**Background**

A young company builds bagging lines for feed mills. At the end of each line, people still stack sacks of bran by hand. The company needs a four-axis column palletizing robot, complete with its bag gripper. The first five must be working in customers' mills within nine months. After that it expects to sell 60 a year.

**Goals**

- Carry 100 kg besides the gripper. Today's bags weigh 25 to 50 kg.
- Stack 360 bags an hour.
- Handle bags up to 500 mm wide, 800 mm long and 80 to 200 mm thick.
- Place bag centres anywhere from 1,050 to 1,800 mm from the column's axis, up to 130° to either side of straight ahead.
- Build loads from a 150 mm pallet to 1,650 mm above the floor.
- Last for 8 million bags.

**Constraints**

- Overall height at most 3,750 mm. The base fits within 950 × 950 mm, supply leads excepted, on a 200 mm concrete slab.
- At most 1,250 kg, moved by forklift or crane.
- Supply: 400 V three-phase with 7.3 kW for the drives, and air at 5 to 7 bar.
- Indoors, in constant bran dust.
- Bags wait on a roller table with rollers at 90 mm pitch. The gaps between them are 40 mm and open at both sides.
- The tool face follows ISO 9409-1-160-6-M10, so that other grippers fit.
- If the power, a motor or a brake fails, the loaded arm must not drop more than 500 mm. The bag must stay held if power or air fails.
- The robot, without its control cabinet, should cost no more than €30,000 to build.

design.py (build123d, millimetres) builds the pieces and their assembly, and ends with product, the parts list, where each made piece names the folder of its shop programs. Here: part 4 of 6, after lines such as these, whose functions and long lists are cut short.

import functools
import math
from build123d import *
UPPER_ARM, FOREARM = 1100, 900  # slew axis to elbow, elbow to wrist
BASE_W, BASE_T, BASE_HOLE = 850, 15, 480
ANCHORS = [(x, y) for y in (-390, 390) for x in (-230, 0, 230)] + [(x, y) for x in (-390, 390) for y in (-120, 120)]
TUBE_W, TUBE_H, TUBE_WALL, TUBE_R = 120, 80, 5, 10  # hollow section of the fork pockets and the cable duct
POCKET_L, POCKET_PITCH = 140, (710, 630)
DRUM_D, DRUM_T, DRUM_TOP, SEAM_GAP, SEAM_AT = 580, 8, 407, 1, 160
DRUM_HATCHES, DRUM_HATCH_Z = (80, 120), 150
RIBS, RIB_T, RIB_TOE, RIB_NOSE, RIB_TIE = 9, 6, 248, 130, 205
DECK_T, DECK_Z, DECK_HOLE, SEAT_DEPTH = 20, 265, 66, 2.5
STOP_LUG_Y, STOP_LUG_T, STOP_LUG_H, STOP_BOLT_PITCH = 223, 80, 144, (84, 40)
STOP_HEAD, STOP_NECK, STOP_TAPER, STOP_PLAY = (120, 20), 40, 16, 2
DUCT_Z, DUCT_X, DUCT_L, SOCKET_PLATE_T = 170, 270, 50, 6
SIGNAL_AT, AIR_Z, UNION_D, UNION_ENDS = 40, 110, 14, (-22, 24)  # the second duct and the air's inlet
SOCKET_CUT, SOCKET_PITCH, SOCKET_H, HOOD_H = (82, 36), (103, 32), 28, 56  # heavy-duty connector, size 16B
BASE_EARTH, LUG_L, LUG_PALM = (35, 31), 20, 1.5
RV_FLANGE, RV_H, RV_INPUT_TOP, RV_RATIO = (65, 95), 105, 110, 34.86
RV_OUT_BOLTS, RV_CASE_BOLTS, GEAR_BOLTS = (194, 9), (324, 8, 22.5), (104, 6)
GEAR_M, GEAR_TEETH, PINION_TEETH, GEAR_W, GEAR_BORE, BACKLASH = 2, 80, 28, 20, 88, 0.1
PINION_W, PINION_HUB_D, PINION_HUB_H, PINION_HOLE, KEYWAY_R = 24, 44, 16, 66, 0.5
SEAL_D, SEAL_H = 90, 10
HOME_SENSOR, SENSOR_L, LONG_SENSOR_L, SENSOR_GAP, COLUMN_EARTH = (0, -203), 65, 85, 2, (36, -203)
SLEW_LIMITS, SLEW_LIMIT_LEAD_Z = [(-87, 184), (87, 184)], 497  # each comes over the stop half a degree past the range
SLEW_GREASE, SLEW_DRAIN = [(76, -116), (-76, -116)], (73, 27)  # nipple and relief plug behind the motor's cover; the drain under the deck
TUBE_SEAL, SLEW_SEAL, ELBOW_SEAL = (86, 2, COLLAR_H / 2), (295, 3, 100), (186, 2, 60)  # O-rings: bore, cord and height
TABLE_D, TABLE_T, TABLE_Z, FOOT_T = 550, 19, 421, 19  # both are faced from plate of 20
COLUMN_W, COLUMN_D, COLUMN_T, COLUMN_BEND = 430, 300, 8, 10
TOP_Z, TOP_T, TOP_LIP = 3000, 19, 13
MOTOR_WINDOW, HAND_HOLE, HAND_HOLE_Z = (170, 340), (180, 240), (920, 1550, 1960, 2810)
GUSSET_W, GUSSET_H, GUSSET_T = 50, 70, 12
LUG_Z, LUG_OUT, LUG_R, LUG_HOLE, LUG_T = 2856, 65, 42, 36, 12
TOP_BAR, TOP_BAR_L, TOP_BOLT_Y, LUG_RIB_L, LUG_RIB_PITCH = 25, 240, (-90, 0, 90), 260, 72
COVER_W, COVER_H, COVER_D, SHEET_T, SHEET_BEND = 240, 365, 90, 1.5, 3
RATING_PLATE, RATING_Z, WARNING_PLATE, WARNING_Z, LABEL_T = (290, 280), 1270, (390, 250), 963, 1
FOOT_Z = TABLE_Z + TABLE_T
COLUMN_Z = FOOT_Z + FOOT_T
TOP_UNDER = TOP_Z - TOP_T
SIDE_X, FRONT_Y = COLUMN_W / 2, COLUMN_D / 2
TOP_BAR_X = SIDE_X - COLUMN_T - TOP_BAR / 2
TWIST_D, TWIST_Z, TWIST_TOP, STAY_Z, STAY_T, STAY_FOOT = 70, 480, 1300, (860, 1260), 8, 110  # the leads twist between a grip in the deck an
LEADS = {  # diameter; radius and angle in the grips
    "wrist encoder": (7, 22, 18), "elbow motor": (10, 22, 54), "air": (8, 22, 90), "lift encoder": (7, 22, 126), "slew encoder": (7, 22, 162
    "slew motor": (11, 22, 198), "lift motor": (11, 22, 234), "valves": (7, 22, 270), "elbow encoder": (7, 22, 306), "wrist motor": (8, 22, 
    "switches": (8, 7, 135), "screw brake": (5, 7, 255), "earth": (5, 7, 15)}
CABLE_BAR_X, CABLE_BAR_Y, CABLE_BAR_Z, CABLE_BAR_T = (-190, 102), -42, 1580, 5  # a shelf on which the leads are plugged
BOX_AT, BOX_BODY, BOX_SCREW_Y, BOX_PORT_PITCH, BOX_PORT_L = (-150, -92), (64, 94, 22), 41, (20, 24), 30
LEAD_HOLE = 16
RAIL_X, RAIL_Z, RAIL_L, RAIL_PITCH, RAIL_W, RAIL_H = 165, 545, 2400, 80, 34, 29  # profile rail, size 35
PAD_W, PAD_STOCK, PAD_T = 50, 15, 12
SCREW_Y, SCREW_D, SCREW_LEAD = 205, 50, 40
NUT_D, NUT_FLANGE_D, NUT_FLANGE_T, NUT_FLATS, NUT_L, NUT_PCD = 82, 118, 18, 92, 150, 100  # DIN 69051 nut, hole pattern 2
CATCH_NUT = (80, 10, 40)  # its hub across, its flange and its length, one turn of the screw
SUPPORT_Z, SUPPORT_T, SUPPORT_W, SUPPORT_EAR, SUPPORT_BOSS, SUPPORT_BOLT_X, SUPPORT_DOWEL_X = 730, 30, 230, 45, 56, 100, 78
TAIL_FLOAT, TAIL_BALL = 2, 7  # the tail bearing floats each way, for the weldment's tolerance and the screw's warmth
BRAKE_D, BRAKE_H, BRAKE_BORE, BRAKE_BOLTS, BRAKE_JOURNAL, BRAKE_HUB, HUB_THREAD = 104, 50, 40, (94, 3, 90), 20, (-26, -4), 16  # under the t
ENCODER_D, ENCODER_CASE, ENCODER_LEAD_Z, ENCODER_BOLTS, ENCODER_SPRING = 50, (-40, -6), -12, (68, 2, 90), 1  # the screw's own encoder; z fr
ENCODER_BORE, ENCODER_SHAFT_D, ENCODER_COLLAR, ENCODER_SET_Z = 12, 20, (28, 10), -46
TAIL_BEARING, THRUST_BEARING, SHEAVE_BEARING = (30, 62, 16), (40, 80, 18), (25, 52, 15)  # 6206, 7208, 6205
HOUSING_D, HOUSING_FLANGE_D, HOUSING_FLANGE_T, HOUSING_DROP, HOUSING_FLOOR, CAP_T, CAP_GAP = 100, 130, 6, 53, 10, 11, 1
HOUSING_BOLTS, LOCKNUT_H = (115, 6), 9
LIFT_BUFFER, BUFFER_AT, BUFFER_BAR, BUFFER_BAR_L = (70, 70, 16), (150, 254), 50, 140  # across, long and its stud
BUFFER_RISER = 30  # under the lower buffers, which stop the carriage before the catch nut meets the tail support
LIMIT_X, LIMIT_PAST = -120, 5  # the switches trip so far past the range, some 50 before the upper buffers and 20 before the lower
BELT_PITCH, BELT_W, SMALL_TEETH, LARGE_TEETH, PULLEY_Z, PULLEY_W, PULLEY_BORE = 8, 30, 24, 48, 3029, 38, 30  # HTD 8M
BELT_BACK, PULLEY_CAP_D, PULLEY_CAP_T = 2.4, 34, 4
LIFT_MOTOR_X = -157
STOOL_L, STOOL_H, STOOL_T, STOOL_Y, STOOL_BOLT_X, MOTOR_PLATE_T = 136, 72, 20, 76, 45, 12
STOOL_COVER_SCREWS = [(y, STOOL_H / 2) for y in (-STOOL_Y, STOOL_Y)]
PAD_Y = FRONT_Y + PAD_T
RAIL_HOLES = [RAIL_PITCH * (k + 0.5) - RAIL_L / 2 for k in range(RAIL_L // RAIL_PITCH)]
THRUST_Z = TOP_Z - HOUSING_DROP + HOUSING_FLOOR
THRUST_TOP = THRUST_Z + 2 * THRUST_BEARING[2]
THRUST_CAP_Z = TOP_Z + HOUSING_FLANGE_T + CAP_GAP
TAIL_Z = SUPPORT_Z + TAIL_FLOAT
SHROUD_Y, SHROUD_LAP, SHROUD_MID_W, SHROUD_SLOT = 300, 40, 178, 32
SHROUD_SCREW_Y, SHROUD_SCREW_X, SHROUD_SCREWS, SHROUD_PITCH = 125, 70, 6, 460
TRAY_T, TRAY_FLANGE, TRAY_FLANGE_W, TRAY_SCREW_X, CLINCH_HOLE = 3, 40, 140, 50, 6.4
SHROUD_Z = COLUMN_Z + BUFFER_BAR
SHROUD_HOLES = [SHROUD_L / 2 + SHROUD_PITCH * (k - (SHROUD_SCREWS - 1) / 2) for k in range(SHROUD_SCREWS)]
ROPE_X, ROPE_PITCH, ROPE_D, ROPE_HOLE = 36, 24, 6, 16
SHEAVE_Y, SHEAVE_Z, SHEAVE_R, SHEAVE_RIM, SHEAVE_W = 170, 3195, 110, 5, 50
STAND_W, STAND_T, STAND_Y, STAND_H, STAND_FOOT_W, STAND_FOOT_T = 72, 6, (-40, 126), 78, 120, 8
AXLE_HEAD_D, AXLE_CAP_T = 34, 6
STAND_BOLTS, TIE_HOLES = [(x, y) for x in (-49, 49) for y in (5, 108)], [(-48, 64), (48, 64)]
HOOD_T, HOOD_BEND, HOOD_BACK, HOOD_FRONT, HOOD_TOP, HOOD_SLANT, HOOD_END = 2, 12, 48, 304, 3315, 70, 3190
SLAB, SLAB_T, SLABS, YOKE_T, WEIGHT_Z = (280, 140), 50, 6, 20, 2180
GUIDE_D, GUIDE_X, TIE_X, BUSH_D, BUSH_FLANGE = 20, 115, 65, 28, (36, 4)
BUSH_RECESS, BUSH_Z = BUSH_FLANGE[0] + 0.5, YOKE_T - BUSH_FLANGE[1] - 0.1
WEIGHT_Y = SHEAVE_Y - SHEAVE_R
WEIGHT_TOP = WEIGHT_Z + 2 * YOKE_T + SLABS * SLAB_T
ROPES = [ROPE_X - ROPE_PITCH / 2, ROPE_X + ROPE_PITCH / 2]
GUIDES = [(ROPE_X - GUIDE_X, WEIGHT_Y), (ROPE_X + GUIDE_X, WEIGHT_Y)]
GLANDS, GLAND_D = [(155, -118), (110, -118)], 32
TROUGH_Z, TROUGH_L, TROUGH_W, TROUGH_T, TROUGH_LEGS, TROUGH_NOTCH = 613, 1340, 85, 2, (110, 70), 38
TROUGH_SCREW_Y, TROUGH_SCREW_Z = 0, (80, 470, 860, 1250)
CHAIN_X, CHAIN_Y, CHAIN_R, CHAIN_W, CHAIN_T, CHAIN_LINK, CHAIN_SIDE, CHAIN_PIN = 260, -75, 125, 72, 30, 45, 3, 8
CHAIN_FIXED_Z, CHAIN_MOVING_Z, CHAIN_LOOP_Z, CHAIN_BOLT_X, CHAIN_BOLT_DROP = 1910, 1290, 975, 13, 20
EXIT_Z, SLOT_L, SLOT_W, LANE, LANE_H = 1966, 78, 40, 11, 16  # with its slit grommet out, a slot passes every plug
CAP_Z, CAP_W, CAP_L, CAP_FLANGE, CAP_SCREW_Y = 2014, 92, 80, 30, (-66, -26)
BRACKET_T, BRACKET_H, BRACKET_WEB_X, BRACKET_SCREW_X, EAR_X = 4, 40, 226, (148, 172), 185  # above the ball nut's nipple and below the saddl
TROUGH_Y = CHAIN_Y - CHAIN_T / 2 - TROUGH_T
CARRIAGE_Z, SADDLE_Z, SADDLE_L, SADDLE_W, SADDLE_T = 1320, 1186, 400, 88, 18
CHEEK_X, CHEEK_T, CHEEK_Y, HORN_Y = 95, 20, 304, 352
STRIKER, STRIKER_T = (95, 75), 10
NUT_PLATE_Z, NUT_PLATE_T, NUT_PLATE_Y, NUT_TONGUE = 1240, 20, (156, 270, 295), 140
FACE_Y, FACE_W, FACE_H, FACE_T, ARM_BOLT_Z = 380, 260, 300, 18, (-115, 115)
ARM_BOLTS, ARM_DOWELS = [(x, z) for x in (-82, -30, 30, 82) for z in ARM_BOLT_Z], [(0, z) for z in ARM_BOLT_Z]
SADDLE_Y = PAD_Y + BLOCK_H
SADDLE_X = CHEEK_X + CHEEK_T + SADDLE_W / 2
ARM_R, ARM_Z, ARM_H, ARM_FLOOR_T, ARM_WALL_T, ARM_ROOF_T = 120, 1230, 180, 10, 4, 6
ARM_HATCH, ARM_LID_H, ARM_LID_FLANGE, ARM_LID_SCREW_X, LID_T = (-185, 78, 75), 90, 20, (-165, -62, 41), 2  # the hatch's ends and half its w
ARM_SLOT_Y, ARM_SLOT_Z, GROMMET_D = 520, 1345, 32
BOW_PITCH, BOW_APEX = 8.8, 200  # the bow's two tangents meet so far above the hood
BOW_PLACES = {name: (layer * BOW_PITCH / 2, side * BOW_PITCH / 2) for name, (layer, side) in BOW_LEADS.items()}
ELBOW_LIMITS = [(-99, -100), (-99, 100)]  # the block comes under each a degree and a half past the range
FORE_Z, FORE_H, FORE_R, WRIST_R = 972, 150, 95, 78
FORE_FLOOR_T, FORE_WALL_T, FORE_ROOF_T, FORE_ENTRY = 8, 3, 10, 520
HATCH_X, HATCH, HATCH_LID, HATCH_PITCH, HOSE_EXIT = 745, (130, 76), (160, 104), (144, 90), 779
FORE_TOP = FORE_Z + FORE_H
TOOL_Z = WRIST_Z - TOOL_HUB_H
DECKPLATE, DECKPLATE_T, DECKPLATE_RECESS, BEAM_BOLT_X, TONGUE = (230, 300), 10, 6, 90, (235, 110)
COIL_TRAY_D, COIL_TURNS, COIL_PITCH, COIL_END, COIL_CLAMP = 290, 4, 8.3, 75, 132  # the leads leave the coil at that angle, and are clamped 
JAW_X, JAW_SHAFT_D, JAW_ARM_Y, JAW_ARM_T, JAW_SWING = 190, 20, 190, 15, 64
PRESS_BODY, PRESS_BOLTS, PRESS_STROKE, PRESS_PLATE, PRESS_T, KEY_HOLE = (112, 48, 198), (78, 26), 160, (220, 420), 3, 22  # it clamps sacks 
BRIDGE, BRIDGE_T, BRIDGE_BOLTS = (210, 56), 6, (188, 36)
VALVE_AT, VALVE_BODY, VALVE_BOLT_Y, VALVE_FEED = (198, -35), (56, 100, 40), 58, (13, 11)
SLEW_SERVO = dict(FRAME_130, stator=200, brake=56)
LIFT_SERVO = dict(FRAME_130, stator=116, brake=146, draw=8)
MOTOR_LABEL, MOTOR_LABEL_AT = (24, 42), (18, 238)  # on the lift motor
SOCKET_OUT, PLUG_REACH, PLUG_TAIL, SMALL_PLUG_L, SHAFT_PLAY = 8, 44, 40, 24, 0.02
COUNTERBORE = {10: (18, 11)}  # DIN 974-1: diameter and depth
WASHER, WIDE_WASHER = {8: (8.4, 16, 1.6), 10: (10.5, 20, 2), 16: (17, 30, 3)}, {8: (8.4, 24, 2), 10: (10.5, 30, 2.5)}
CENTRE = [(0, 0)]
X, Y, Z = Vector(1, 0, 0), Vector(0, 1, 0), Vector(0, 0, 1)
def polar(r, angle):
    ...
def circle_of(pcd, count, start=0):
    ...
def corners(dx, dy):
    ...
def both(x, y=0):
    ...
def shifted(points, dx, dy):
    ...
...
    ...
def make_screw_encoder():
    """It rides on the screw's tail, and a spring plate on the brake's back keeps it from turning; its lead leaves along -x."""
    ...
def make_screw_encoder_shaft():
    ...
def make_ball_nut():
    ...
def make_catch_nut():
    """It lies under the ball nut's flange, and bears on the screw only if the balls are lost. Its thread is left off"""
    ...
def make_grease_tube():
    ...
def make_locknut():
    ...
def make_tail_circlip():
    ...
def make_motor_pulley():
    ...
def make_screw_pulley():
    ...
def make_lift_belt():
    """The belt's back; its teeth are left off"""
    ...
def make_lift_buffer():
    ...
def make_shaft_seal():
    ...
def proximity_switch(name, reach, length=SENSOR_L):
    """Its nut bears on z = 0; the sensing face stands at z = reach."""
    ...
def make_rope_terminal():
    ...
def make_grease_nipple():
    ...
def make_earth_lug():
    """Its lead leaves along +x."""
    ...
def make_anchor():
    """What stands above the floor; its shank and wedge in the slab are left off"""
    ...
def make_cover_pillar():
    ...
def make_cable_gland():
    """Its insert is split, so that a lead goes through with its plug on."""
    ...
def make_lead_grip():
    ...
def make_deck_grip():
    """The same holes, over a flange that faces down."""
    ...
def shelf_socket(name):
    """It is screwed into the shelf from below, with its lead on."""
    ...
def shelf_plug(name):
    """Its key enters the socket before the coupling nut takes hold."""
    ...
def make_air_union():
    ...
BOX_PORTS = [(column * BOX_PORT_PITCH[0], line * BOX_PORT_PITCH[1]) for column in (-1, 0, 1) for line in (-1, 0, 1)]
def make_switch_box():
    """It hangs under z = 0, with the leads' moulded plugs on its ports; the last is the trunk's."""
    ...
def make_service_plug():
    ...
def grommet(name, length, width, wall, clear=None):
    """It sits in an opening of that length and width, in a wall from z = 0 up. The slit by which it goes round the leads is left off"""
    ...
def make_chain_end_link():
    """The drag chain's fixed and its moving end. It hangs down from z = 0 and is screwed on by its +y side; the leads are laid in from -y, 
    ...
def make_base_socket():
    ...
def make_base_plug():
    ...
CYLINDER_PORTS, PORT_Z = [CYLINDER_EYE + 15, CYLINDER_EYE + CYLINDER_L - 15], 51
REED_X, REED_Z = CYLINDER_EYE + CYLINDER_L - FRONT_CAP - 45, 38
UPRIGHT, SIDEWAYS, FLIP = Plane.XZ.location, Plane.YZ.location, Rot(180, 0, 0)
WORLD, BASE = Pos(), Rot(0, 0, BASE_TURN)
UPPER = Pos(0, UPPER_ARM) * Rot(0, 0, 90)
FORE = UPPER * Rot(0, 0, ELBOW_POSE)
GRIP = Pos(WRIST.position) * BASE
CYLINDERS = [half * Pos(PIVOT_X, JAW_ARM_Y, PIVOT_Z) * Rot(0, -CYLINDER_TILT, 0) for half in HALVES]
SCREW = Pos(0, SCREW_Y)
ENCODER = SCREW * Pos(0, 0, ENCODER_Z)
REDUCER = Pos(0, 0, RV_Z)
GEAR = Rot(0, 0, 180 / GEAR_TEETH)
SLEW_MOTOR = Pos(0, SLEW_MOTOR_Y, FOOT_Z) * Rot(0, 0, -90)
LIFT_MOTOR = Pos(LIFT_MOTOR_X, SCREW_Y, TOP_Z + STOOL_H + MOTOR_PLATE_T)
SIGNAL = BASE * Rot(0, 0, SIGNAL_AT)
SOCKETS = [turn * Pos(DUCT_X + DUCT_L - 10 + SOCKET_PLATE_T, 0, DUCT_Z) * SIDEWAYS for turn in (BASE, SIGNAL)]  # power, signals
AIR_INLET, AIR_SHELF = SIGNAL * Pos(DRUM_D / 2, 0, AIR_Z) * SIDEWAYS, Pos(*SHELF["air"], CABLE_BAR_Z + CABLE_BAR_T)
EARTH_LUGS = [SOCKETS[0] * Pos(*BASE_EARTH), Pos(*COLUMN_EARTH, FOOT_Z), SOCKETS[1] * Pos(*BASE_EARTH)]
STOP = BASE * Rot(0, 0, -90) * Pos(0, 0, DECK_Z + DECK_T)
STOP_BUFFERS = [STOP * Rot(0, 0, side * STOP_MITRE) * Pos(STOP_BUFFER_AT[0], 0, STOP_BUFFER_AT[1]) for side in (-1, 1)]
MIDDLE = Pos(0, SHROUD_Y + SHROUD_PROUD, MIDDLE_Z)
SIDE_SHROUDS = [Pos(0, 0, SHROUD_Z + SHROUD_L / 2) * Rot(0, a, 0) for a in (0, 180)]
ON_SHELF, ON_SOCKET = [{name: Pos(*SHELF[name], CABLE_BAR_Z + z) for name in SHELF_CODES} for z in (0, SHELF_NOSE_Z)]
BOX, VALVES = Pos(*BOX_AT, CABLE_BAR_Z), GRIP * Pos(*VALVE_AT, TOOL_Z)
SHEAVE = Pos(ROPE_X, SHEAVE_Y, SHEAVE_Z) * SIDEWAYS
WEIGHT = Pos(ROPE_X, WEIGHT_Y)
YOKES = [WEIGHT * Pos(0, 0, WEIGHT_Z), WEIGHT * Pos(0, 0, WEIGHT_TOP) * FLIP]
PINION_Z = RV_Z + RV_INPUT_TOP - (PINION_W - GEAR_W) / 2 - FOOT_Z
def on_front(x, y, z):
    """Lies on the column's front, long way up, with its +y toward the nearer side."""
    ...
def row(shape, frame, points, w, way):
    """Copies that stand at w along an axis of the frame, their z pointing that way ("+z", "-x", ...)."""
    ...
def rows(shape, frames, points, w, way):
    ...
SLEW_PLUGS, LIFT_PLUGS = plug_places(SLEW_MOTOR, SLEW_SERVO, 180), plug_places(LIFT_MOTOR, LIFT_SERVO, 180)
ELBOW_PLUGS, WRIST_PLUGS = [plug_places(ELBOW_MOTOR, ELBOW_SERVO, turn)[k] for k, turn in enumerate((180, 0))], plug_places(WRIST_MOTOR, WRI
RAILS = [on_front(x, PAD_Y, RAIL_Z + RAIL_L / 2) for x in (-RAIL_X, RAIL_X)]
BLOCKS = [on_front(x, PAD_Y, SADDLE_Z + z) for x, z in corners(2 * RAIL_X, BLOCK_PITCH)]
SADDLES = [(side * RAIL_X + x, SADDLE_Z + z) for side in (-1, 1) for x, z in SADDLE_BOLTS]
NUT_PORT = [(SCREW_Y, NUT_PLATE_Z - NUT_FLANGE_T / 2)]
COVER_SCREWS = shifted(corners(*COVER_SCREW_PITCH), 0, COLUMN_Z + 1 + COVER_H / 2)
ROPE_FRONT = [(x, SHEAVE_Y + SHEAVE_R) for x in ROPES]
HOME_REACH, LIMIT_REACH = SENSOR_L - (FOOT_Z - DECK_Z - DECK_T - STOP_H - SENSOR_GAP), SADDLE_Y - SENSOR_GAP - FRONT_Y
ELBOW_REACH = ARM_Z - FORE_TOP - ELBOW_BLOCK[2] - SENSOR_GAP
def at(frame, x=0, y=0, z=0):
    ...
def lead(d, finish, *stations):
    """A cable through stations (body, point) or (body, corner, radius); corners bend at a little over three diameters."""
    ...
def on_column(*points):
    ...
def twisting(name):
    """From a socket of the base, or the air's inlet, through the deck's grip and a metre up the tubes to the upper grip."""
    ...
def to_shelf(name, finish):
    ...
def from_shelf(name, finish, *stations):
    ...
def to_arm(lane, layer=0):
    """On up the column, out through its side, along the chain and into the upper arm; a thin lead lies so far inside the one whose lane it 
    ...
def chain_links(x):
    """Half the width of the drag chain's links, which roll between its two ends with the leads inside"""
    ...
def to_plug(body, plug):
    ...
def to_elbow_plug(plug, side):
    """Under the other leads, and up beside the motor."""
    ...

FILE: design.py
def over_elbow(name, z):
    """Up into the hood, out on the elbow's axis, in a bow to the forearm's roof, along it and in."""
    e, y = BOW_PLACES[name]
    roof, top, riser = ARM_Z + ARM_H, ARM_Z + ARM_H + ARM_LID_H, ARM_HATCH[0] + 30
    out, apex, knee = at(UPPER, e, y, top + 4), at(FORE, e, y, top + BOW_APEX - 2.3 * e), at(FORE, 320 - e, y, roof - 8 - e)
    bow = (apex - out).length * math.tan(math.radians((out - apex).get_angle(knee - apex)) / 2)  # one arc from the grommet on
    return [("carriage", at(UPPER, -260, y, ARM_SLOT_Z - e)), ("carriage", at(UPPER, riser + e, y, ARM_SLOT_Z - e), 30 + e), ("carriage", at(UPPER, riser + e, y, top - 34 - e), 30 - e),
            ("carriage", at(UPPER, e, y, top - 34 - e), 26), ("carriage", out),
            ("forearm", apex, bow), ("forearm", knee, 75 - e),
            ("forearm", at(FORE, 328 - e, y, FORE_TOP + 11 - e), 45 + e), ("forearm", at(FORE, 425 + e, y, FORE_TOP + 11 - e), 40),
            ("forearm", at(FORE, FORE_ENTRY - e, y, FORE_TOP + 66 - 1.8 * e), 30 - e), ("forearm", at(FORE, FORE_ENTRY - e, y, z), 27)]


def round_wrist(side):
    """Down through the wrist lid, in a coil round the wrist that half a turn opens to radius 136 or closes to 109, and through a clamp to the valve island."""
    first = math.degrees(math.atan2(*reversed(list(at(GRIP.inverse(), *at(FORE, HOSE_EXIT)))[:2]))) % 360
    r, low, sweep, count = COIL_R + 4.4 * side, TOOL_Z + LID_T + 4.2, first - COIL_END + 360 * COIL_TURNS, 36
    left = [22.5 + (sweep - 67.5) * (1 - k / count) for k in range(count + 1)]  # degrees to the coil's end
    coil = [("forearm" if 2 * k < count else "gripper", at(GRIP, *polar(r / math.cos(math.radians(22.5)), COIL_END + a), low + COIL_PITCH * (a - 22.5) / 360), 0.9 * r) for k, a in enumerate(left)]
    x = VALVE_AT[0] + side * VALVE_FEED[0]
    out = (x - r * math.cos(math.radians(COIL_END))) / math.sin(math.radians(COIL_END))
    return [("forearm", at(FORE, FOREARM - r, 0, FORE_Z + 45 + 4.4 * -side)), ("forearm", at(FORE, FOREARM - r, 0, low + COIL_PITCH * (sweep - 22.5) / 360), 24), *coil,
            ("gripper", at(GRIP * FEED, COIL_R, r, low)), ("gripper", at(GRIP * FEED, out, r, TOOL_Z + VALVE_FEED[1]), 24),
            ("gripper", at(VALVES, side * VALVE_FEED[0], VALVE_BODY[1] / 2 + SMALL_PLUG_L, VALVE_FEED[1]))]


def slew_lead(name, plug, x, y):
    """Over from the upper grip, and down again to the motor."""
    tail, side, top = at(plug, PLUG_TAIL, 0, PLUG_REACH), -MOTOR_WINDOW[0] / 2 + 7, TWIST_TOP + 110
    return [*twisting(name)[:-1], *on_column((*polar(*LEADS[name][1:]), top), (x, y, top), (x, y, tail.Z), (side, -125, tail.Z)), ("column", (side, tail.Y, tail.Z), 37), ("column", tail)]

def lift_lead(name, gland, plug, *bows):
    tail = at(plug, PLUG_TAIL, 0, PLUG_REACH)
    return on_column((*SHELF[name], 2300), (*gland, 2750), (*gland, TOP_Z + 30), *bows, tail + Vector(0, -60, 0), tail)


def to_box(port, *points):
    """From a switch to a port of the box, which it enters from below."""
    end = at(BOX, *BOX_PORTS[port], -BOX_BODY[2] - BOX_PORT_L)
    return on_column(*points, (end.X, end.Y, points[-1][2]), end)


def from_elbow_limit(switch, lane, port, z):
    """Back along the arm and the chain, down past the shelf's end, and under the shelf to the box."""
    chain, back = to_arm(lane, 5.6)[::-1], COLUMN_T - FRONT_Y + 8
    x, level = chain[-1][1][0], chain[0][1][2]
    return [("carriage", at(UPPER, *switch, ARM_Z + SENSOR_L - ELBOW_REACH)), *[("carriage", at(UPPER, u, switch[1], level)) for u in (switch[0], -340)], *chain,
            *to_box(port, (x, CABLE_BAR_Y, EXIT_Z - 125), (x, CABLE_BAR_Y, z), (x, back, z), (BOX_AT[0] + BOX_PORTS[port][0] + 25, back, z))]


def hose(body, end, *points, d=6, finish="blue plastic"):
    return lead(d, finish, *[("gripper", at(GRIP, x, y, TOOL_Z + z)) for x, y, z in points], (body, end))


def cable_list():
    black, grey, green = "black rubber", "dark grey plastic", "#3f5a24 plastic"
    limit_y, switch_z, wall = FRONT_Y + LIMIT_REACH - LONG_SENSOR_L, FOOT_Z + HOME_REACH, FRONT_Y - COLUMN_T
    port = lambda k, n: at(CYLINDERS[k], CYLINDER_PORTS[n], -12, PORT_Z)
    reed = lambda k: at(CYLINDERS[k], REED_X, 0, REED_Z)
    rear, front, sensor = [at(GRIP.inverse(), *q) - Z * TOOL_Z for q in (port(0, 0), port(0, 1), at(CYLINDERS[0], REED_X - 25, 0, REED_Z))]
    face, bend, lane = VALVE_AT[0] + VALVE_BODY[0] / 2, TONGUE[0] + 35, JAW_ARM_Y - 33
    outlet = lambda side, k: [(x, y, 11 + 10 * k) for x, y in ((face, VALVE_AT[1] + side * (40 - 10 * k)), (bend, VALVE_AT[1] + side * (40 - 10 * k)), (bend, side * lane))]
    press = -DECKPLATE_T - BRIDGE_T - PRESS_BODY[2] / 2
    wrist_z, (brake_z, encoder_z) = [at(plug).Z for plug in WRIST_PLUGS], [z for _, z in LEAD_HOLES[2:]]
    on_floor = lambda *points: [("base", at(BASE, *q)) for q in points]
    return [
        *[to_shelf(name, black) for name in SHELF],  # the twisting lengths
        lead(11, black, *slew_lead("slew motor", SLEW_PLUGS[0], -118, -62)),  # slew motor and brake
        lead(7, black, *slew_lead("slew encoder", SLEW_PLUGS[1], -100, -62)),  # slew encoder
        from_shelf("lift motor", black, *lift_lead("lift motor", GLANDS[0], LIFT_PLUGS[0], (178, -110, 3090), (140, -90, 3185), (40, -75, 3045), (-28, -60, 3110), (-30, 20, 3270))),
        from_shelf("lift encoder", black, *lift_lead("lift encoder", GLANDS[1], LIFT_PLUGS[1], (*GLANDS[1], 3062), (215, -140, 3085), (212, -125, 3200), (120, -110, 3080), (45, -62, 3105),
                                                     (-10, -20, 3190), (-18, 40, 3330))),
        from_shelf("screw brake", grey, *on_column((LIMIT_X, -25, CABLE_BAR_Z + 110), (LIMIT_X, -25, brake_z), (LIMIT_X, SCREW_Y, brake_z), (-BRAKE_D / 2 - 6, SCREW_Y, brake_z))),
        from_shelf("elbow motor", black, *to_arm(2), *to_elbow_plug(ELBOW_PLUGS[0], 1)),
        from_shelf("elbow encoder", black, *to_arm(3), *to_elbow_plug(ELBOW_PLUGS[1], -1)),
        from_shelf("wrist motor", black, *to_arm(1), *over_elbow("wrist motor", wrist_z[0] - 4), *to_plug("forearm", WRIST_PLUGS[0])),
        from_shelf("wrist encoder", black, *to_arm(0), *over_elbow("wrist encoder", wrist_z[0] + 5), *to_plug("forearm", WRIST_PLUGS[1])),
        from_shelf("valves", black, *to_arm(5), *over_elbow("valves", FORE_Z + 40.6), *round_wrist(1)),
        from_shelf("air", black, *to_arm(4), *over_elbow("air", FORE_Z + 49.4), *round_wrist(-1)),
        *[chain_links(CHAIN_X + x) for x, _ in both((CHAIN_W - CHAIN_T) / 2)],
        lead(8, grey, *twisting("switches"), *to_box(8, (-45, -40, CABLE_BAR_Z - 120))),  # all switches, from their box
        lead(4, grey, *to_box(6, (*HOME_SENSOR, switch_z), (*HOME_SENSOR, 510), (-70, HOME_SENSOR[1], 510), (-70, -116, 510))),  # slew home switch
        *[lead(4, grey, *to_box(k, (x, y, switch_z), (x, y, SLEW_LIMIT_LEAD_Z), (x, wall - e, SLEW_LIMIT_LEAD_Z), (across, wall - e, SLEW_LIMIT_LEAD_Z)))
          for (x, y), k, e, across in zip(SLEW_LIMITS, (2, 5), (17, 30), (-170, -150))],  # slew limits
        lead(4, grey, *to_box(1, (LIMIT_X, limit_y, LIMITS_Z[0]), (LIMIT_X, 105, LIMITS_Z[0]), (-198, 60, LIMITS_Z[0]), (-198, BOX_AT[1], LIMITS_Z[0]))),  # lower lift limit
        lead(4, grey, *to_box(4, (LIMIT_X, limit_y, LIMITS_Z[1]), (LIMIT_X, 105, LIMITS_Z[1]), (-185, -25, LIMITS_Z[1] - 60), (-185, -25, CABLE_BAR_Z - 100))),  # upper lift limit
        *[lead(4, grey, *from_elbow_limit(switch, *route)) for switch, route in zip(ELBOW_LIMITS, ((5, 0, CABLE_BAR_Z - 115), (0, 3, CABLE_BAR_Z - 100)))],  # elbow limits
        lead(5, grey, *to_box(7, (-ENCODER_D / 2 - 6, SCREW_Y, encoder_z), (LIMIT_X, SCREW_Y, encoder_z), (LIMIT_X, 20, encoder_z))),  # screw encoder
        lead(5, green, *twisting("earth")[:-1], *on_column((*polar(*LEADS["earth"][1:]), TWIST_TOP + 25), (77, -60, TWIST_TOP + 25), (77, -60, 520), (77, COLUMN_EARTH[1], 520),
                                                            (77, COLUMN_EARTH[1], FOOT_Z + 3.6), at(EARTH_LUGS[1], LUG_L, 0, 3.6))),  # the column's earth
        lead(5, green, *[("base", at(EARTH_LUGS[0], x, 0, 3.6)) for x in (LUG_L, 70)], *on_floor((500, 130, 130), (530, 262, 3), (458, 498, 3), (150, 535, 3))),  # the base's earth
        lead(5, green, *[("base", at(EARTH_LUGS[2], x, 0, 3.6)) for x in (LUG_L, 70)], *on_floor((260, 480, 130), (250, 640, 3), (150, 640, 3))),  # the screens' earth
        hose("right cylinder", port(0, 1), *outlet(1, 0), (60, lane, front.Z), (front.X, lane, front.Z)),
        hose("right cylinder", port(0, 0), *outlet(1, 1), (30, lane, front.Z + 12), (rear.X, lane, rear.Z)),
        hose("right cylinder", reed(0), *outlet(1, 2), (30, lane, front.Z + 20), (sensor.X, lane, front.Z + 10), (sensor.X, JAW_ARM_Y, sensor.Z), d=3, finish=grey),
        hose("left cylinder", port(1, 0), *outlet(-1, 0), (-rear.X, -lane, rear.Z)),
        hose("left cylinder", port(1, 1), *outlet(-1, 1), (-front.X, -lane, front.Z)),
        hose("left cylinder", reed(1), *outlet(-1, 2), (-sensor.X, -lane, front.Z + 10), (-sensor.X, -JAW_ARM_Y, sensor.Z), d=3, finish=grey),
        *[lead(4, "blue plastic", *[(body, at(cylinder, CYLINDER_PORTS[n], y, PORT_Z)) for n, y in ((1, 12), (1, 32), (0, 32), (0, 12))])
          for body, cylinder in zip(("right cylinder", "left cylinder"), CYLINDERS)],  # pilots: the opening air lifts the closing port's valve
        *[hose("gripper", at(GRIP, s * (PRESS_BODY[0] / 2 + 8), 0, TOOL_Z + press), (face, y, 8), (bend, y, 8), (bend, y, -45), (150, y - 20 * (s < 0), -45), (s * 100, y - 20 * (s < 0), -45), (s * 100, 0, press))
          for s, y in ((1, VALVE_AT[1] + 5), (-1, VALVE_AT[1] - 5))],
        lead(26, black, ("base", at(SOCKETS[0], z=SOCKET_H + HOOD_H)), *on_floor((520, 0, DUCT_Z), (560, 260, 13), (480, 520, 13), (150, 560, 13))),  # power, from the cabinet
        lead(20, black, ("base", at(SOCKETS[1], z=SOCKET_H + HOOD_H)), ("base", at(SIGNAL, 520, 0, DUCT_Z)), *on_floor((370, 590, 90), (280, 600, 10), (150, 600, 10))),  # signals, to the cabinet
        lead(8, black, ("base", at(AIR_INLET, z=UNION_ENDS[1])), ("base", at(SIGNAL, 560, 0, AIR_Z)), *on_floor((400, 620, 40), (300, 622, 4), (150, 622, 4))),  # air, from the cabinet
        *[lead(ROPE_D, "steel", ("carriage", (x, SHEAVE_Y + SHEAVE_R, NUT_PLATE_Z + NUT_PLATE_T + 66)), ("column", (x, SHEAVE_Y + SHEAVE_R, SHEAVE_Z + SHEAVE_R), SHEAVE_R),
               ("column", (x, WEIGHT_Y, SHEAVE_Z + SHEAVE_R), SHEAVE_R), ("counterweight", (x, WEIGHT_Y, WEIGHT_TOP + 84))) for x in ROPES],
    ]


if __name__ == "__main__":
    assembly = Compound(children=[
        BASE * make_base_plate(),  # Base plate-1
        *row(make_anchor(), BASE, ANCHORS, 0, "+z"),  # Anchor
        *row(washer("Anchor washer", 16), BASE, ANCHORS, BASE_T, "+z"),  # Anchor washer
        *row(nut("Anchor nut", 16), BASE, ANCHORS, BASE_T + 3, "+z"),  # Anchor nut
        *[BASE * Pos(x, y + POCKET_L / 2, BASE_T + TUBE_H / 2) * UPRIGHT * make_fork_pocket() for x, y in corners(*POCKET_PITCH)],  # Fork pocket
        BASE * Pos(0, 0, BASE_T) * make_drum(),  # Drum-1
        *[BASE * Rot(0, 0, a) * Pos(0, 0, DRUM_HATCH_Z) * make_drum_cover() for a in DRUM_HATCHES],  # Drum cover
        *[copy for a, z in DRUM_SCREWS for copy in row(button_screw("Drum cover screw", 6, 10), BASE * Rot(0, 0, a), [(0, z)], DRUM_D / 2 + LID_T, "+x")],  # Drum cover screw
        BASE * Pos(0, 0, DRUM_TOP) * make_drum_rim(),  # Drum rim-1
        *[BASE * Rot(0, 0, 360 * (k + 0.5) / RIBS) * Pos(0, RIB_T / 2, BASE_T) * UPRIGHT * make_base_rib() for k in range(RIBS)],  # Base rib
        BASE * Pos(0, 0, DECK_Z) * make_deck(),  # Deck-1
        STOP * make_slew_stop(),  # Slew stop-1
        *[place * make_stop_buffer() for place in STOP_BUFFERS],  # Stop buffer
        Pos(0, 0, DECK_Z) * make_deck_grip(),  # Deck grip-1
        *row(cap_screw("Drain plug", 10, 16), BASE, [SLEW_DRAIN], DECK_Z, "-z"),  # Drain plug
        *rows(make_cable_duct(), SOCKETS, CENTRE, -SOCKET_PLATE_T - DUCT_L, "+z"),  # Cable duct
        *rows(make_socket_plate(), SOCKETS, CENTRE, -SOCKET_PLATE_T, "+z"),  # Socket plate
        *[socket * make_base_socket() for socket in SOCKETS],  # Base socket
        *rows(cap_screw("Socket screw", 4, 10), SOCKETS, corners(*SOCKET_PITCH), 4, "+z"),  # Socket screw
        *rows(make_base_plug(), SOCKETS, CENTRE, SOCKET_H, "+z"),  # Base plug
        *[place * make_air_union() for place in (AIR_INLET, AIR_SHELF)],  # Air union
        *rows(make_earth_lug(), EARTH_LUGS, CENTRE, 0, "+z"),  # Earth lug
        *rows(cap_screw("Base earth screw", 6, 8), EARTH_LUGS[::2], CENTRE, LUG_PALM, "+z"),  # Base earth screw
        *row(cap_screw("Column earth screw", 6, 12), EARTH_LUGS[1], CENTRE, LUG_PALM, "+z"),  # Column earth screw

        BASE * REDUCER * make_slew_reducer_carrier(),  # Slew reducer carrier-1
        REDUCER * make_slew_reducer_case(),  # Slew reducer case-1
        GEAR * REDUCER * make_slew_reducer_input(),  # Slew reducer input-1
        *row(cap_screw("Deck screw", 16, 45), BASE, circle_of(*RV_OUT_BOLTS), DECK_Z, "-z"),  # Deck screw
        REDUCER * make_cable_tube(),  # Cable tube-1
        REDUCER * Pos(0, 0, TUBE_SEAL[2]) * o_ring("Tube seal", TUBE_SEAL),  # Tube seal-1
        REDUCER * Pos(0, 0, SLEW_SEAL[2]) * o_ring("Slew seal", SLEW_SEAL),  # Slew seal-1
        GEAR * REDUCER * Pos(0, 0, RV_INPUT_TOP) * make_centre_gear(),  # Centre gear-1
        *row(cap_screw("Gear screw", 6, 30), GEAR * REDUCER, circle_of(*GEAR_BOLTS), RV_INPUT_TOP + GEAR_W, "+z"),  # Gear screw
        REDUCER * Pos(0, 0, RV_FLANGE[1]) * make_gear_ring(),  # Gear ring-1
        Pos(0, 0, TABLE_Z) * make_turntable(),  # Turntable-1
        *row(cap_screw("Case screw", 12, 90), REDUCER, circle_of(*RV_CASE_BOLTS), RV_FLANGE[0], "-z"),  # Case screw
        Pos(0, 0, FOOT_Z - SEAL_H) * make_shaft_seal(),  # Shaft seal-1
        Pos(0, STOP_LUG_Y, FOOT_Z) * make_stop_lug(),  # Stop lug-1
        *row(cap_screw("Stop screw", 16, 40), WORLD, STOP_BOLTS, FOOT_Z + STOP_HEAD[1], "+z"),  # Stop screw
        Pos(0, -TABLE_D / 2, TABLE_Z) * UPRIGHT * make_zero_pointer(),  # Zero pointer-1
        *row(button_screw("Pointer screw", 4, 8), WORLD, [(0, TABLE_Z + TABLE_T / 2)], -TABLE_D / 2 - SHEET_T, "-y"),  # Pointer screw
        Pos(*SLEW_GREASE[0], FOOT_Z) * make_grease_nipple(),  # Grease nipple-1
        Pos(*SLEW_GREASE[1], FOOT_Z) * button_screw("Relief plug", 6, 8),  # Relief plug-1
        Pos(*HOME_SENSOR, FOOT_Z) * proximity_switch("Home switch", HOME_REACH),  # Home switch-1
        *row(proximity_switch("Slew limit switch", HOME_REACH), WORLD, SLEW_LIMITS, FOOT_Z, "+z"),  # Slew limit switch
        SLEW_MOTOR * servo_stator("Slew stator", SLEW_SERVO),  # Slew stator-1
        SLEW_MOTOR * servo_rotor("Slew rotor", SLEW_SERVO),  # Slew rotor-1
        SLEW_MOTOR * servo_brake("Slew brake", SLEW_SERVO),  # Slew brake-1
        SLEW_MOTOR * servo_encoder("Slew encoder", SLEW_SERVO),  # Slew encoder-1
        SLEW_MOTOR * servo_cap("Slew encoder cap", SLEW_SERVO),  # Slew encoder cap-1
        SLEW_MOTOR * Pos(0, 0, PINION_Z) * make_slew_pinion(),  # Slew pinion-1
        *row(set_screw("Pinion screw", 6, 10), SLEW_MOTOR, [(0, PINION_Z + PINION_W + PINION_HUB_H / 2)], (SHAFT_PLAY - SLEW_SERVO["shaft"]) / 2 - 10, "-x"),  # Pinion screw
        *row(cap_screw("Slew motor screw", 8, 25), SLEW_MOTOR, motor_bolts(SLEW_SERVO), SLEW_SERVO["flange"], "+z"),  # Slew motor screw
        SLEW_PLUGS[0] * angled_plug("Slew power plug"),  # Slew power plug-1
        SLEW_PLUGS[1] * angled_plug("Slew encoder plug"),  # Slew encoder plug-1

        *row(dowel("Foot dowel", 10, 36), WORLD, FOOT_DOWELS, FOOT_Z - 18, "+z"),  # Foot dowel
        Pos(0, 0, FOOT_Z) * make_column_foot(),  # Column foot-1
        *row(cap_screw("Foot screw", 12, 40), WORLD, FOOT_BOLTS, COLUMN_Z, "+z"),  # Foot screw
        Pos(0, 0, COLUMN_Z) * make_column_shell(),  # Column shell-1
        Pos(0, FRONT_Y, COLUMN_Z) * UPRIGHT * make_column_front(),  # Column front-1
        *[rail * Pos(0, 0, -PAD_T) * make_rail_pad() for rail in RAILS],  # Rail pad
        Plane((0, FRONT_Y, SUPPORT_Z + SUPPORT_T / 2), X, Y).location * make_support_pad(),  # Support pad-1
        *[Pos(x, FRONT_Y, COLUMN_Z) * Rot(0, 0, 90) * make_buffer_bar() for x, _ in both(*BUFFER_AT)],  # Buffer bar
        *[Pos(side * TOP_BAR_X, 0, TOP_UNDER) * Rot(0, 0, side * 90) * make_top_bar() for side in (-1, 1)],  # Top bar
        *row(make_top_ledge(), WORLD, LEDGES, TOP_UNDER, "+z"),  # Top ledge
        *[Rot(0, 0, a) * Pos(SIDE_X, GUSSET_T / 2, COLUMN_Z) * UPRIGHT * make_gusset() for a in (0, 180)],  # Gusset
        Pos(SIDE_X, LUG_T / 2, LUG_Z) * UPRIGHT * make_lifting_lug(),  # Lifting lug-1
        *[Pos(TOP_BAR_X, 0, LUG_Z + z) * Rot(0, 0, 90) * make_lug_rib() for z in (-LUG_RIB_PITCH / 2, LUG_RIB_PITCH / 2)],  # Lug rib
        Pos(0, 0, CABLE_BAR_Z) * make_cable_bar(),  # Cable bar-1
        *[Pos(0, 0, z) * make_tube_stay() for z in STAY_Z],  # Tube stay
        Pos(0, 0, TWIST_Z) * make_twist_tube(),  # Twist tube-1
        Pos(0, 0, TWIST_TOP) * make_lead_grip(),  # Lead grip-1
        ON_SHELF["lift motor"] * shelf_socket("lift motor"),  # Lift motor shelf socket-1
        ON_SHELF["elbow motor"] * shelf_socket("elbow motor"),  # Elbow motor shelf socket-1
        ON_SHELF["wrist motor"] * shelf_socket("wrist motor"),  # Wrist motor shelf socket-1
        ON_SHELF["lift encoder"] * shelf_socket("lift encoder"),  # Lift encoder shelf socket-1
        ON_SHELF["elbow encoder"] * shelf_socket("elbow encoder"),  # Elbow encoder shelf socket-1
        ON_SHELF["wrist encoder"] * shelf_socket("wrist encoder"),  # Wrist encoder shelf socket-1
        ON_SHELF["valves"] * shelf_socket("valves"),  # Valves shelf socket-1
        ON_SHELF["screw brake"] * shelf_socket("screw brake"),  # Screw brake shelf socket-1
        ON_SOCKET["lift motor"] * shelf_plug("lift motor"),  # Lift motor shelf plug-1
        ON_SOCKET["elbow motor"] * shelf_plug("elbow motor"),  # Elbow motor shelf plug-1
        ON_SOCKET["wrist motor"] * shelf_plug("wrist motor"),  # Wrist motor shelf plug-1
        ON_SOCKET["lift encoder"] * shelf_plug("lift encoder"),  # Lift encoder shelf plug-1
        ON_SOCKET["elbow encoder"] * shelf_plug("elbow encoder"),  # Elbow encoder shelf plug-1
        ON_SOCKET["wrist encoder"] * shelf_plug("wrist encoder"),  # Wrist encoder shelf plug-1
        ON_SOCKET["valves"] * shelf_plug("valves"),  # Valves shelf plug-1
        ON_SOCKET["screw brake"] * shelf_plug("screw brake"),  # Screw brake shelf plug-1
        BOX * make_switch_box(),  # Switch box-1
        *row(cap_screw("Box screw", 4, 30), BOX, BOX_SCREWS, -BOX_BODY[2], "-z"),  # Box screw
        *row(grommet("Lead grommet", LEAD_HOLE, LEAD_HOLE, COLUMN_T), WORLD, LEAD_HOLES, FRONT_Y - COLUMN_T, "+y"),  # Lead grommet
        *row(dowel("Top dowel", 10, 40), WORLD, TOP_DOWELS, TOP_Z - 40, "+z"),  # Top dowel
        Pos(0, 0, TOP_UNDER) * make_top_plate(),  # Top plate-1
        *row(cap_screw("Top screw", 12, 40), WORLD, TOP_BOLTS, TOP_Z, "+z"),  # Top screw
        *row(make_cover_pillar(), WORLD, COVER_SCREWS, -FRONT_Y, "-y"),  # Cover pillar
        Pos(0, -FRONT_Y - SHEET_T, COLUMN_Z + 1 + COVER_H / 2) * UPRIGHT * make_motor_cover(),  # Motor cover-1
        *row(button_screw("Cover screw", 6, 12), WORLD, COVER_SCREWS, -FRONT_Y - COVER_D - SHEET_T, "-y"),  # Cover screw
        Pos(0, -FRONT_Y, RATING_Z) * UPRIGHT * make_rating_plate(),  # Rating plate-1
        Pos(0, -FRONT_Y, WARNING_Z) * UPRIGHT * make_warning_plate(),  # Warning plate-1
        Pos(0, FRONT_Y, SHROUD_Z) * make_drip_tray(),  # Drip tray-1
        *row(clinch_nut("Tray nut"), Pos(0, 0, SHROUD_Z), TRAY_NUTS, SHROUD_Y - TRAY_T, "-y"),  # Tray nut
        *row(button_screw("Tray screw", 6, 10), WORLD, TRAY_SCREWS, FRONT_Y + TRAY_T, "+y"),  # Tray screw
        *[place * make_side_shroud() for place in SIDE_SHROUDS],  # Side shroud
        *rows(make_service_plug(), SIDE_SHROUDS, [(SCREW_Y, 0)], SIDE_X, "+x"),  # Service plug
        *[MIDDLE * Rot(0, a, 0) * make_middle_shroud() for a in (180, 0)],  # Middle shroud
        MIDDLE * make_shroud_strap(),  # Shroud strap-1
        *row(clinch_nut("Strap nut"), MIDDLE, STRAP_SCREWS, -SHEET_T, "-y"),  # Strap nut
        *row(button_screw("Strap screw", 5, 8), MIDDLE, STRAP_SCREWS, SHEET_T, "+y"),  # Strap screw
        *row(button_screw("Right shroud screw", 5, 8), WORLD, [(SHROUD_SCREW_Y, SHROUD_Z + z) for z in SHROUD_HOLES], SIDE_X + SHEET_T, "+x"),  # Right shroud screw
        *row(button_screw("Left shroud screw", 5, 8), WORLD, [(SHROUD_SCREW_Y, SHROUD_Z + z) for z in SHROUD_HOLES], -SIDE_X - SHEET_T, "-x"),  # Left shroud screw
        *row(button_screw("Front shroud screw", 5, 8), WORLD, shifted(TRAY_NUTS, 0, SHROUD_Z) + both(SHROUD_SCREW_X, TOP_Z - TOP_T / 2), SHROUD_Y + SHEET_T, "+y"),  # Front shroud screw
        Pos(SIDE_X, TROUGH_Y, TROUGH_Z) * make_chain_trough(),  # Chain trough-1
        *row(button_screw("Trough screw", 6, 10), WORLD, [(TROUGH_SCREW_Y, TROUGH_Z + z) for z in TROUGH_SCREW_Z], SIDE_X + TROUGH_T, "+x"),  # Trough screw
        Pos(SIDE_X + TROUGH_T, TROUGH_Y, CAP_Z) * make_trough_cap(),  # Trough cap-1
        *row(button_screw("Trough cap screw", 5, 10), WORLD, [(y, CAP_Z + CAP_FLANGE - 10) for y in CAP_SCREW_Y], SIDE_X + TROUGH_T, "+x"),  # Trough cap screw
        Pos(SIDE_X - COLUMN_T, CHAIN_Y, EXIT_Z) * SIDEWAYS * Rot(0, 0, 90) * grommet("Column grommet", SLOT_L, SLOT_W, COLUMN_T, LANE_H),  # Column grommet-1
        Pos(CHAIN_X, CHAIN_Y, CHAIN_FIXED_Z) * Rot(0, 0, 180) * make_chain_end_link(),  # Chain end link-1
        Pos(CHAIN_X, CHAIN_Y + 2 * CHAIN_R, CHAIN_MOVING_Z) * make_chain_end_link(),  # Chain end link-2
        *row(button_screw("Chain anchor screw", 5, 8), WORLD, shifted(both(CHAIN_BOLT_X), CHAIN_X, CHAIN_FIXED_Z - CHAIN_BOLT_DROP), TROUGH_Y, "-y"),  # Chain anchor screw
        *row(make_cable_gland(), WORLD, GLANDS, TOP_Z, "+z"),  # Cable gland
        *row(proximity_switch("Limit switch", LIMIT_REACH, LONG_SENSOR_L), WORLD, [(LIMIT_X, z) for z in LIMITS_Z], FRONT_Y, "+y"),  # Limit switch

        *[rail * make_lift_rail() for rail in RAILS],  # Lift rail
        *rows(cap_screw("Rail screw", 8, 25), RAILS, [(x, 0) for x in RAIL_HOLES], RAIL_H - 12, "+z"),  # Rail screw
        *[place * make_rail_block() for place in BLOCKS],  # Rail block
        SCREW * make_ball_screw(),  # Ball screw-1
        SCREW * Pos(0, 0, NUT_PLATE_Z) * make_ball_nut(),  # Ball nut-1
        SCREW * Pos(0, 0, NUT_PLATE_Z - NUT_FLANGE_T) * make_catch_nut(),  # Catch nut-1
        *row(cap_screw("Nut screw", 10, 45), SCREW, NUT_BOLTS, NUT_PLATE_Z - NUT_FLANGE_T - CATCH_NUT[1], "-z"),  # Nut screw
        *row(make_grease_tube(), WORLD, NUT_PORT, NUT_FLANGE_D / 2, "+x"),  # Grease tube

        SCREW * Pos(0, 0, TAIL_Z) * bearing_ring("Tail bearing inner", TAIL_BEARING, False, TAIL_BALL),  # Tail bearing inner-1
        SCREW * Pos(0, 0, TAIL_Z) * bearing_ring("Tail bearing outer", TAIL_BEARING, True, TAIL_BALL),  # Tail bearing outer-1
        SCREW * Pos(0, 0, TAIL_Z - 1.5) * make_tail_circlip(),  # Tail circlip-1
        SCREW * Pos(0, 0, SUPPORT_Z) * make_tail_support(),  # Tail support-1
        SCREW * Pos(0, 0, SUPPORT_Z) * make_screw_brake(),  # Screw brake-1
        SCREW * Pos(0, 0, SUPPORT_Z) * make_screw_brake_hub(),  # Screw brake hub-1
        *row(cap_screw("Brake screw", 5, 60), SCREW, circle_of(*BRAKE_BOLTS), SUPPORT_Z - BRAKE_H, "-z"),  # Brake screw
        *row(washer("Hub washer", HUB_THREAD), SCREW, CENTRE, SUPPORT_Z + BRAKE_HUB[0], "-z"),  # Hub washer
        *row(nut("Hub nut", HUB_THREAD), SCREW, CENTRE, SUPPORT_Z + BRAKE_HUB[0] - WASHER[HUB_THREAD][2], "-z"),  # Hub nut
        ENCODER * make_screw_encoder(),  # Screw encoder-1
        ENCODER * make_screw_encoder_shaft(),  # Screw encoder shaft-1
        *row(cap_screw("Encoder screw", 4, 8), ENCODER, circle_of(*ENCODER_BOLTS), -ENCODER_SPRING, "-z"),  # Encoder screw
        *row(set_screw("Encoder set screw", 4, 8), ENCODER, [(0, ENCODER_SET_Z)], (ENCODER_BORE - SHAFT_PLAY) / 2 + 8, "+y"),  # Encoder set screw
        *row(cap_screw("Support screw", 10, 45), WORLD, both(SUPPORT_BOLT_X, SUPPORT_Z + SUPPORT_T / 2), PAD_Y + SUPPORT_EAR - COUNTERBORE[10][1], "+y"),  # Support screw
        *row(dowel("Support dowel", 8, 55), WORLD, both(SUPPORT_DOWEL_X, SUPPORT_Z + SUPPORT_T / 2), FRONT_Y + 2, "+y"),  # Support dowel
        *row(make_buffer_riser(), WORLD, both(*BUFFER_AT), SHROUD_Z + TRAY_T, "+z"),  # Buffer riser
        *row(make_lift_buffer(), WORLD, both(*BUFFER_AT), SHROUD_Z + TRAY_T + BUFFER_RISER, "+z"),  # Lift buffer
        *row(make_lift_buffer(), WORLD, both(*BUFFER_AT), TOP_UNDER, "-z"),  # Lift buffer
        SCREW * Pos(0, 0, TOP_Z) * make_thrust_housing(),  # Thrust housing-1
        *rows(bearing_ring("Thrust bearing inner", THRUST_BEARING, False), [SCREW, SCREW * Pos(0, 0, THRUST_BEARING[2])], CENTRE, THRUST_Z, "+z"),  # Thrust bearing inner
        *rows(bearing_ring("Thrust bearing outer", THRUST_BEARING, True), [SCREW, SCREW * Pos(0, 0, THRUST_BEARING[2])], CENTRE, THRUST_Z, "+z"),  # Thrust bearing outer
        SCREW * Pos(0, 0, THRUST_TOP) * make_locknut(),  # Locknut-1
        SCREW * Pos(0, 0, THRUST_CAP_Z) * make_thrust_cap(),  # Thrust cap-1
        *row(cap_screw("Housing screw", 8, 35), SCREW, circle_of(*HOUSING_BOLTS), THRUST_CAP_Z + CAP_T, "+z"),  # Housing screw
        SCREW * Pos(0, 0, PULLEY_Z) * make_screw_pulley(),  # Screw pulley-1
        *row(set_screw("Screw pulley screw", 6, 16), SCREW, [(0, PULLEY_Z + PULLEY_W / 2)], -PULLEY_BORE / 2 - 16, "-x"),  # Screw pulley screw
        Pos(LIFT_MOTOR_X, SCREW_Y, PULLEY_Z) * make_motor_pulley(),  # Motor pulley-1
        *row(set_screw("Motor pulley screw", 6, 12), WORLD, [(SCREW_Y, PULLEY_Z + PULLEY_W / 2)], LIFT_MOTOR_X + (SHAFT_PLAY - LIFT_SERVO["shaft"]) / 2 - 12, "-x"),  # Motor pulley screw
        Pos(LIFT_MOTOR_X, SCREW_Y, PULLEY_Z - PULLEY_CAP_T) * make_pulley_cap(),  # Pulley cap-1
        *row(cap_screw("Lift draw screw", 8, 20), WORLD, [(LIFT_MOTOR_X, SCREW_Y)], PULLEY_Z - PULLEY_CAP_T, "-z"),  # Lift draw screw
        Pos(LIFT_MOTOR_X, SCREW_Y, PULLEY_Z + (PULLEY_W - BELT_W) / 2) * make_lift_belt(),  # Lift belt-1
        *[Pos(LIFT_MOTOR_X, SCREW_Y + y, TOP_Z) * make_stool_bar() for y in (-STOOL_Y, STOOL_Y)],  # Stool bar
        LIFT_MOTOR * Pos(0, 0, -MOTOR_PLATE_T) * make_motor_plate(),  # Motor plate-1
        *row(washer("Stool washer", 10), LIFT_MOTOR, STOOL_BOLTS, 0, "+z"),  # Stool washer
        *row(cap_screw("Stool screw", 10, 100), LIFT_MOTOR, STOOL_BOLTS, WASHER[10][2], "+z"),  # Stool screw
        Pos(LIFT_MOTOR_X - STOOL_L / 2 - SHEET_T, SCREW_Y, TOP_Z) * SIDEWAYS * make_stool_cover(),  # Stool cover-1
        *row(button_screw("Stool cover screw", 5, 10), SCREW * Pos(0, 0, TOP_Z), STOOL_COVER_SCREWS, LIFT_MOTOR_X - STOOL_L / 2 - SHEET_T, "-x"),  # Stool cover screw
        LIFT_MOTOR * servo_stator("Lift stator", LIFT_SERVO),  # Lift stator-1
        LIFT_MOTOR * servo_rotor("Lift rotor", LIFT_SERVO),  # Lift rotor-1
        LIFT_MOTOR * servo_brake("Lift brake", LIFT_SERVO),  # Lift brake-1
        LIFT_MOTOR * servo_encoder("Lift encoder", LIFT_SERVO),  # Lift encoder-1
        LIFT_MOTOR * servo_cap("Lift encoder cap", LIFT_SERVO),  # Lift encoder cap-1
        *row(make_motor_label(), LIFT_MOTOR, [MOTOR_LABEL_AT], -LIFT_SERVO["body"] / 2, "-y"),  # Motor label
        *row(cap_screw("Lift motor screw", 8, 25), LIFT_MOTOR, motor_bolts(LIFT_SERVO), LIFT_SERVO["flange"], "+z"),  # Lift motor screw
        LIFT_PLUGS[0] * angled_plug("Lift power plug"),  # Lift power plug-1
        LIFT_PLUGS[1] * angled_plug("Lift encoder plug"),  # Lift encoder plug-1
        SCREW * Pos(0, 0, TOP_Z) * make_belt_guard(),  # Belt guard-1
        *row(button_screw("Guard screw", 5, 10), SCREW, GUARD_SCREWS, TOP_Z + SHEET_T, "+z"),  # Guard screw

        Pos(ROPE_X, 0, TOP_Z) * make_sheave_foot(),  # Sheave foot-1
        *[SHEAVE * Pos(0, 0, z) * make_sheave_cheek() for z in (-STAND_W / 2, STAND_GAP / 2)],  # Sheave cheek
        Pos(ROPE_X, SHEAVE_Y, SHEAVE_Z) * make_sheave_hood(),  # Sheave hood-1
        *[copy for side in "+-" for copy in row(button_screw("Hood screw", 5, 8), SHEAVE, HOOD_SCREWS, int(side + "1") * (STAND_W / 2 + HOOD_T), side + "z")],  # Hood screw
        *row(cap_screw("Stand screw", 8, 25), Pos(ROPE_X, 0), STAND_BOLTS, TOP_Z + STAND_FOOT_T, "+z"),  # Stand screw
        SHEAVE * make_sheave(),  # Sheave-1
        *rows(bearing_ring("Sheave bearing inner", SHEAVE_BEARING, False), [SHEAVE, SHEAVE * FLIP], CENTRE, -SHEAVE_W / 2, "+z"),  # Sheave bearing inner
        *rows(bearing_ring("Sheave bearing outer", SHEAVE_BEARING, True), [SHEAVE, SHEAVE * FLIP], CENTRE, -SHEAVE_W / 2, "+z"),  # Sheave bearing outer
        SHEAVE * Pos(0, 0, SHEAVE_BEARING[2] - SHEAVE_W / 2) * make_sheave_sleeve(),  # Sheave sleeve-1
        *rows(make_sheave_spacer(), [SHEAVE, SHEAVE * FLIP], CENTRE, SHEAVE_W / 2, "+z"),  # Sheave spacer
        SHEAVE * Pos(0, 0, -STAND_W / 2) * make_sheave_axle(),  # Sheave axle-1
        SHEAVE * Pos(0, 0, STAND_W / 2) * make_axle_cap(),  # Axle cap-1
        *row(cap_screw("Axle screw", 10, 25), SHEAVE, CENTRE, STAND_W / 2 + AXLE_CAP_T, "+z"),  # Axle screw
        *row(make_guide_rod(), WORLD, GUIDES, TOP_UNDER, "+z"),  # Guide rod
        *row(cap_screw("Guide screw", 10, 40), WORLD, GUIDES, TOP_Z, "+z"),  # Guide screw
        *[yoke * make_weight_yoke() for yoke in YOKES],  # Weight yoke
        *[WEIGHT * Pos(0, 0, WEIGHT_Z + YOKE_T + k * SLAB_T) * make_weight_slab() for k in range(SLABS)],  # Weight slab
        *rows(make_guide_bush(), YOKES, both(GUIDE_X), BUSH_Z, "+z"),  # Guide bush
        *row(stud("Tie rod", 16, 390), WEIGHT, both(TIE_X), WEIGHT_TOP + 25, "+z"),  # Tie rod
        *row(lock_nut("Lower tie nut", 16), WEIGHT, both(TIE_X), WEIGHT_Z, "-z"),  # Lower tie nut
        *row(lock_nut("Upper tie nut", 16), WEIGHT, both(TIE_X), WEIGHT_TOP, "+z"),  # Upper tie nut
        *row(make_rope_terminal(), WEIGHT, both(ROPE_PITCH / 2), WEIGHT_TOP + 18, "+z"),  # Rope terminal
        *row(make_rope_terminal(), WORLD, ROPE_FRONT, NUT_PLATE_Z + NUT_PLATE_T, "+z"),  # Rope terminal
        *row(nut("Weight rope nut", 12), WEIGHT, both(ROPE_PITCH / 2), WEIGHT_TOP, "+z"),  # Weight rope nut
        *row(nut("Upper rope nut", 12), WORLD, ROPE_FRONT, NUT_PLATE_Z + NUT_PLATE_T, "+z"),  # Upper rope nut
        *row(nut("Lower rope nut", 12), WORLD, ROPE_FRONT, NUT_PLATE_Z, "-z"),  # Lower rope nut

        *[on_front(x, SADDLE_Y, SADDLE_Z) * make_saddle() for x in (-SADDLE_X, SADDLE_X)],  # Saddle
        *row(cap_screw("Saddle screw", 8, 30), WORLD, SADDLES, SADDLE_Y + SADDLE_T, "+y"),  # Saddle screw
        *[Pos(x, SADDLE_Y, CARRIAGE_Z) * SIDEWAYS * make_carriage_cheek() for x in (-CHEEK_X - CHEEK_T, CHEEK_X)],  # Carriage cheek
        *[Pos(x, SADDLE_Y, SADDLE_Z + z) * Rot(0, 180 * (x < 0), 0) * make_striker() for x, z in corners(2 * CHEEK_X, SADDLE_L + STRIKER_T)],  # Striker
        SCREW * Pos(0, 0, NUT_PLATE_Z) * make_nut_plate(),  # Nut plate-1
        Pos(0, FACE_Y + FACE_T, CARRIAGE_Z) * UPRIGHT * make_carriage_face(),  # Carriage face-1
        Pos(0, 0, BRACKET_Z) * make_chain_bracket(),  # Chain bracket-1
        *row(cap_screw("Bracket screw", 6, 16), WORLD, [(x, BRACKET_Z) for x in BRACKET_SCREW_X], FACE_Y + FACE_T + BRACKET_T, "+y"),  # Bracket screw
        *row(button_screw("Chain end screw", 5, 10), WORLD, shifted(both(CHAIN_BOLT_X), CHAIN_X, CHAIN_MOVING_Z - CHAIN_BOLT_DROP), CHAIN_Y + 2 * CHAIN_R + CHAIN_T / 2 + BRACKET_T, "+y"),  # Chain end screw

        *row(dowel("Arm dowel", 10, 32), Pos(0, 0, CARRIAGE_Z), ARM_DOWELS, FACE_Y + 2, "+y"),  # Arm dowel
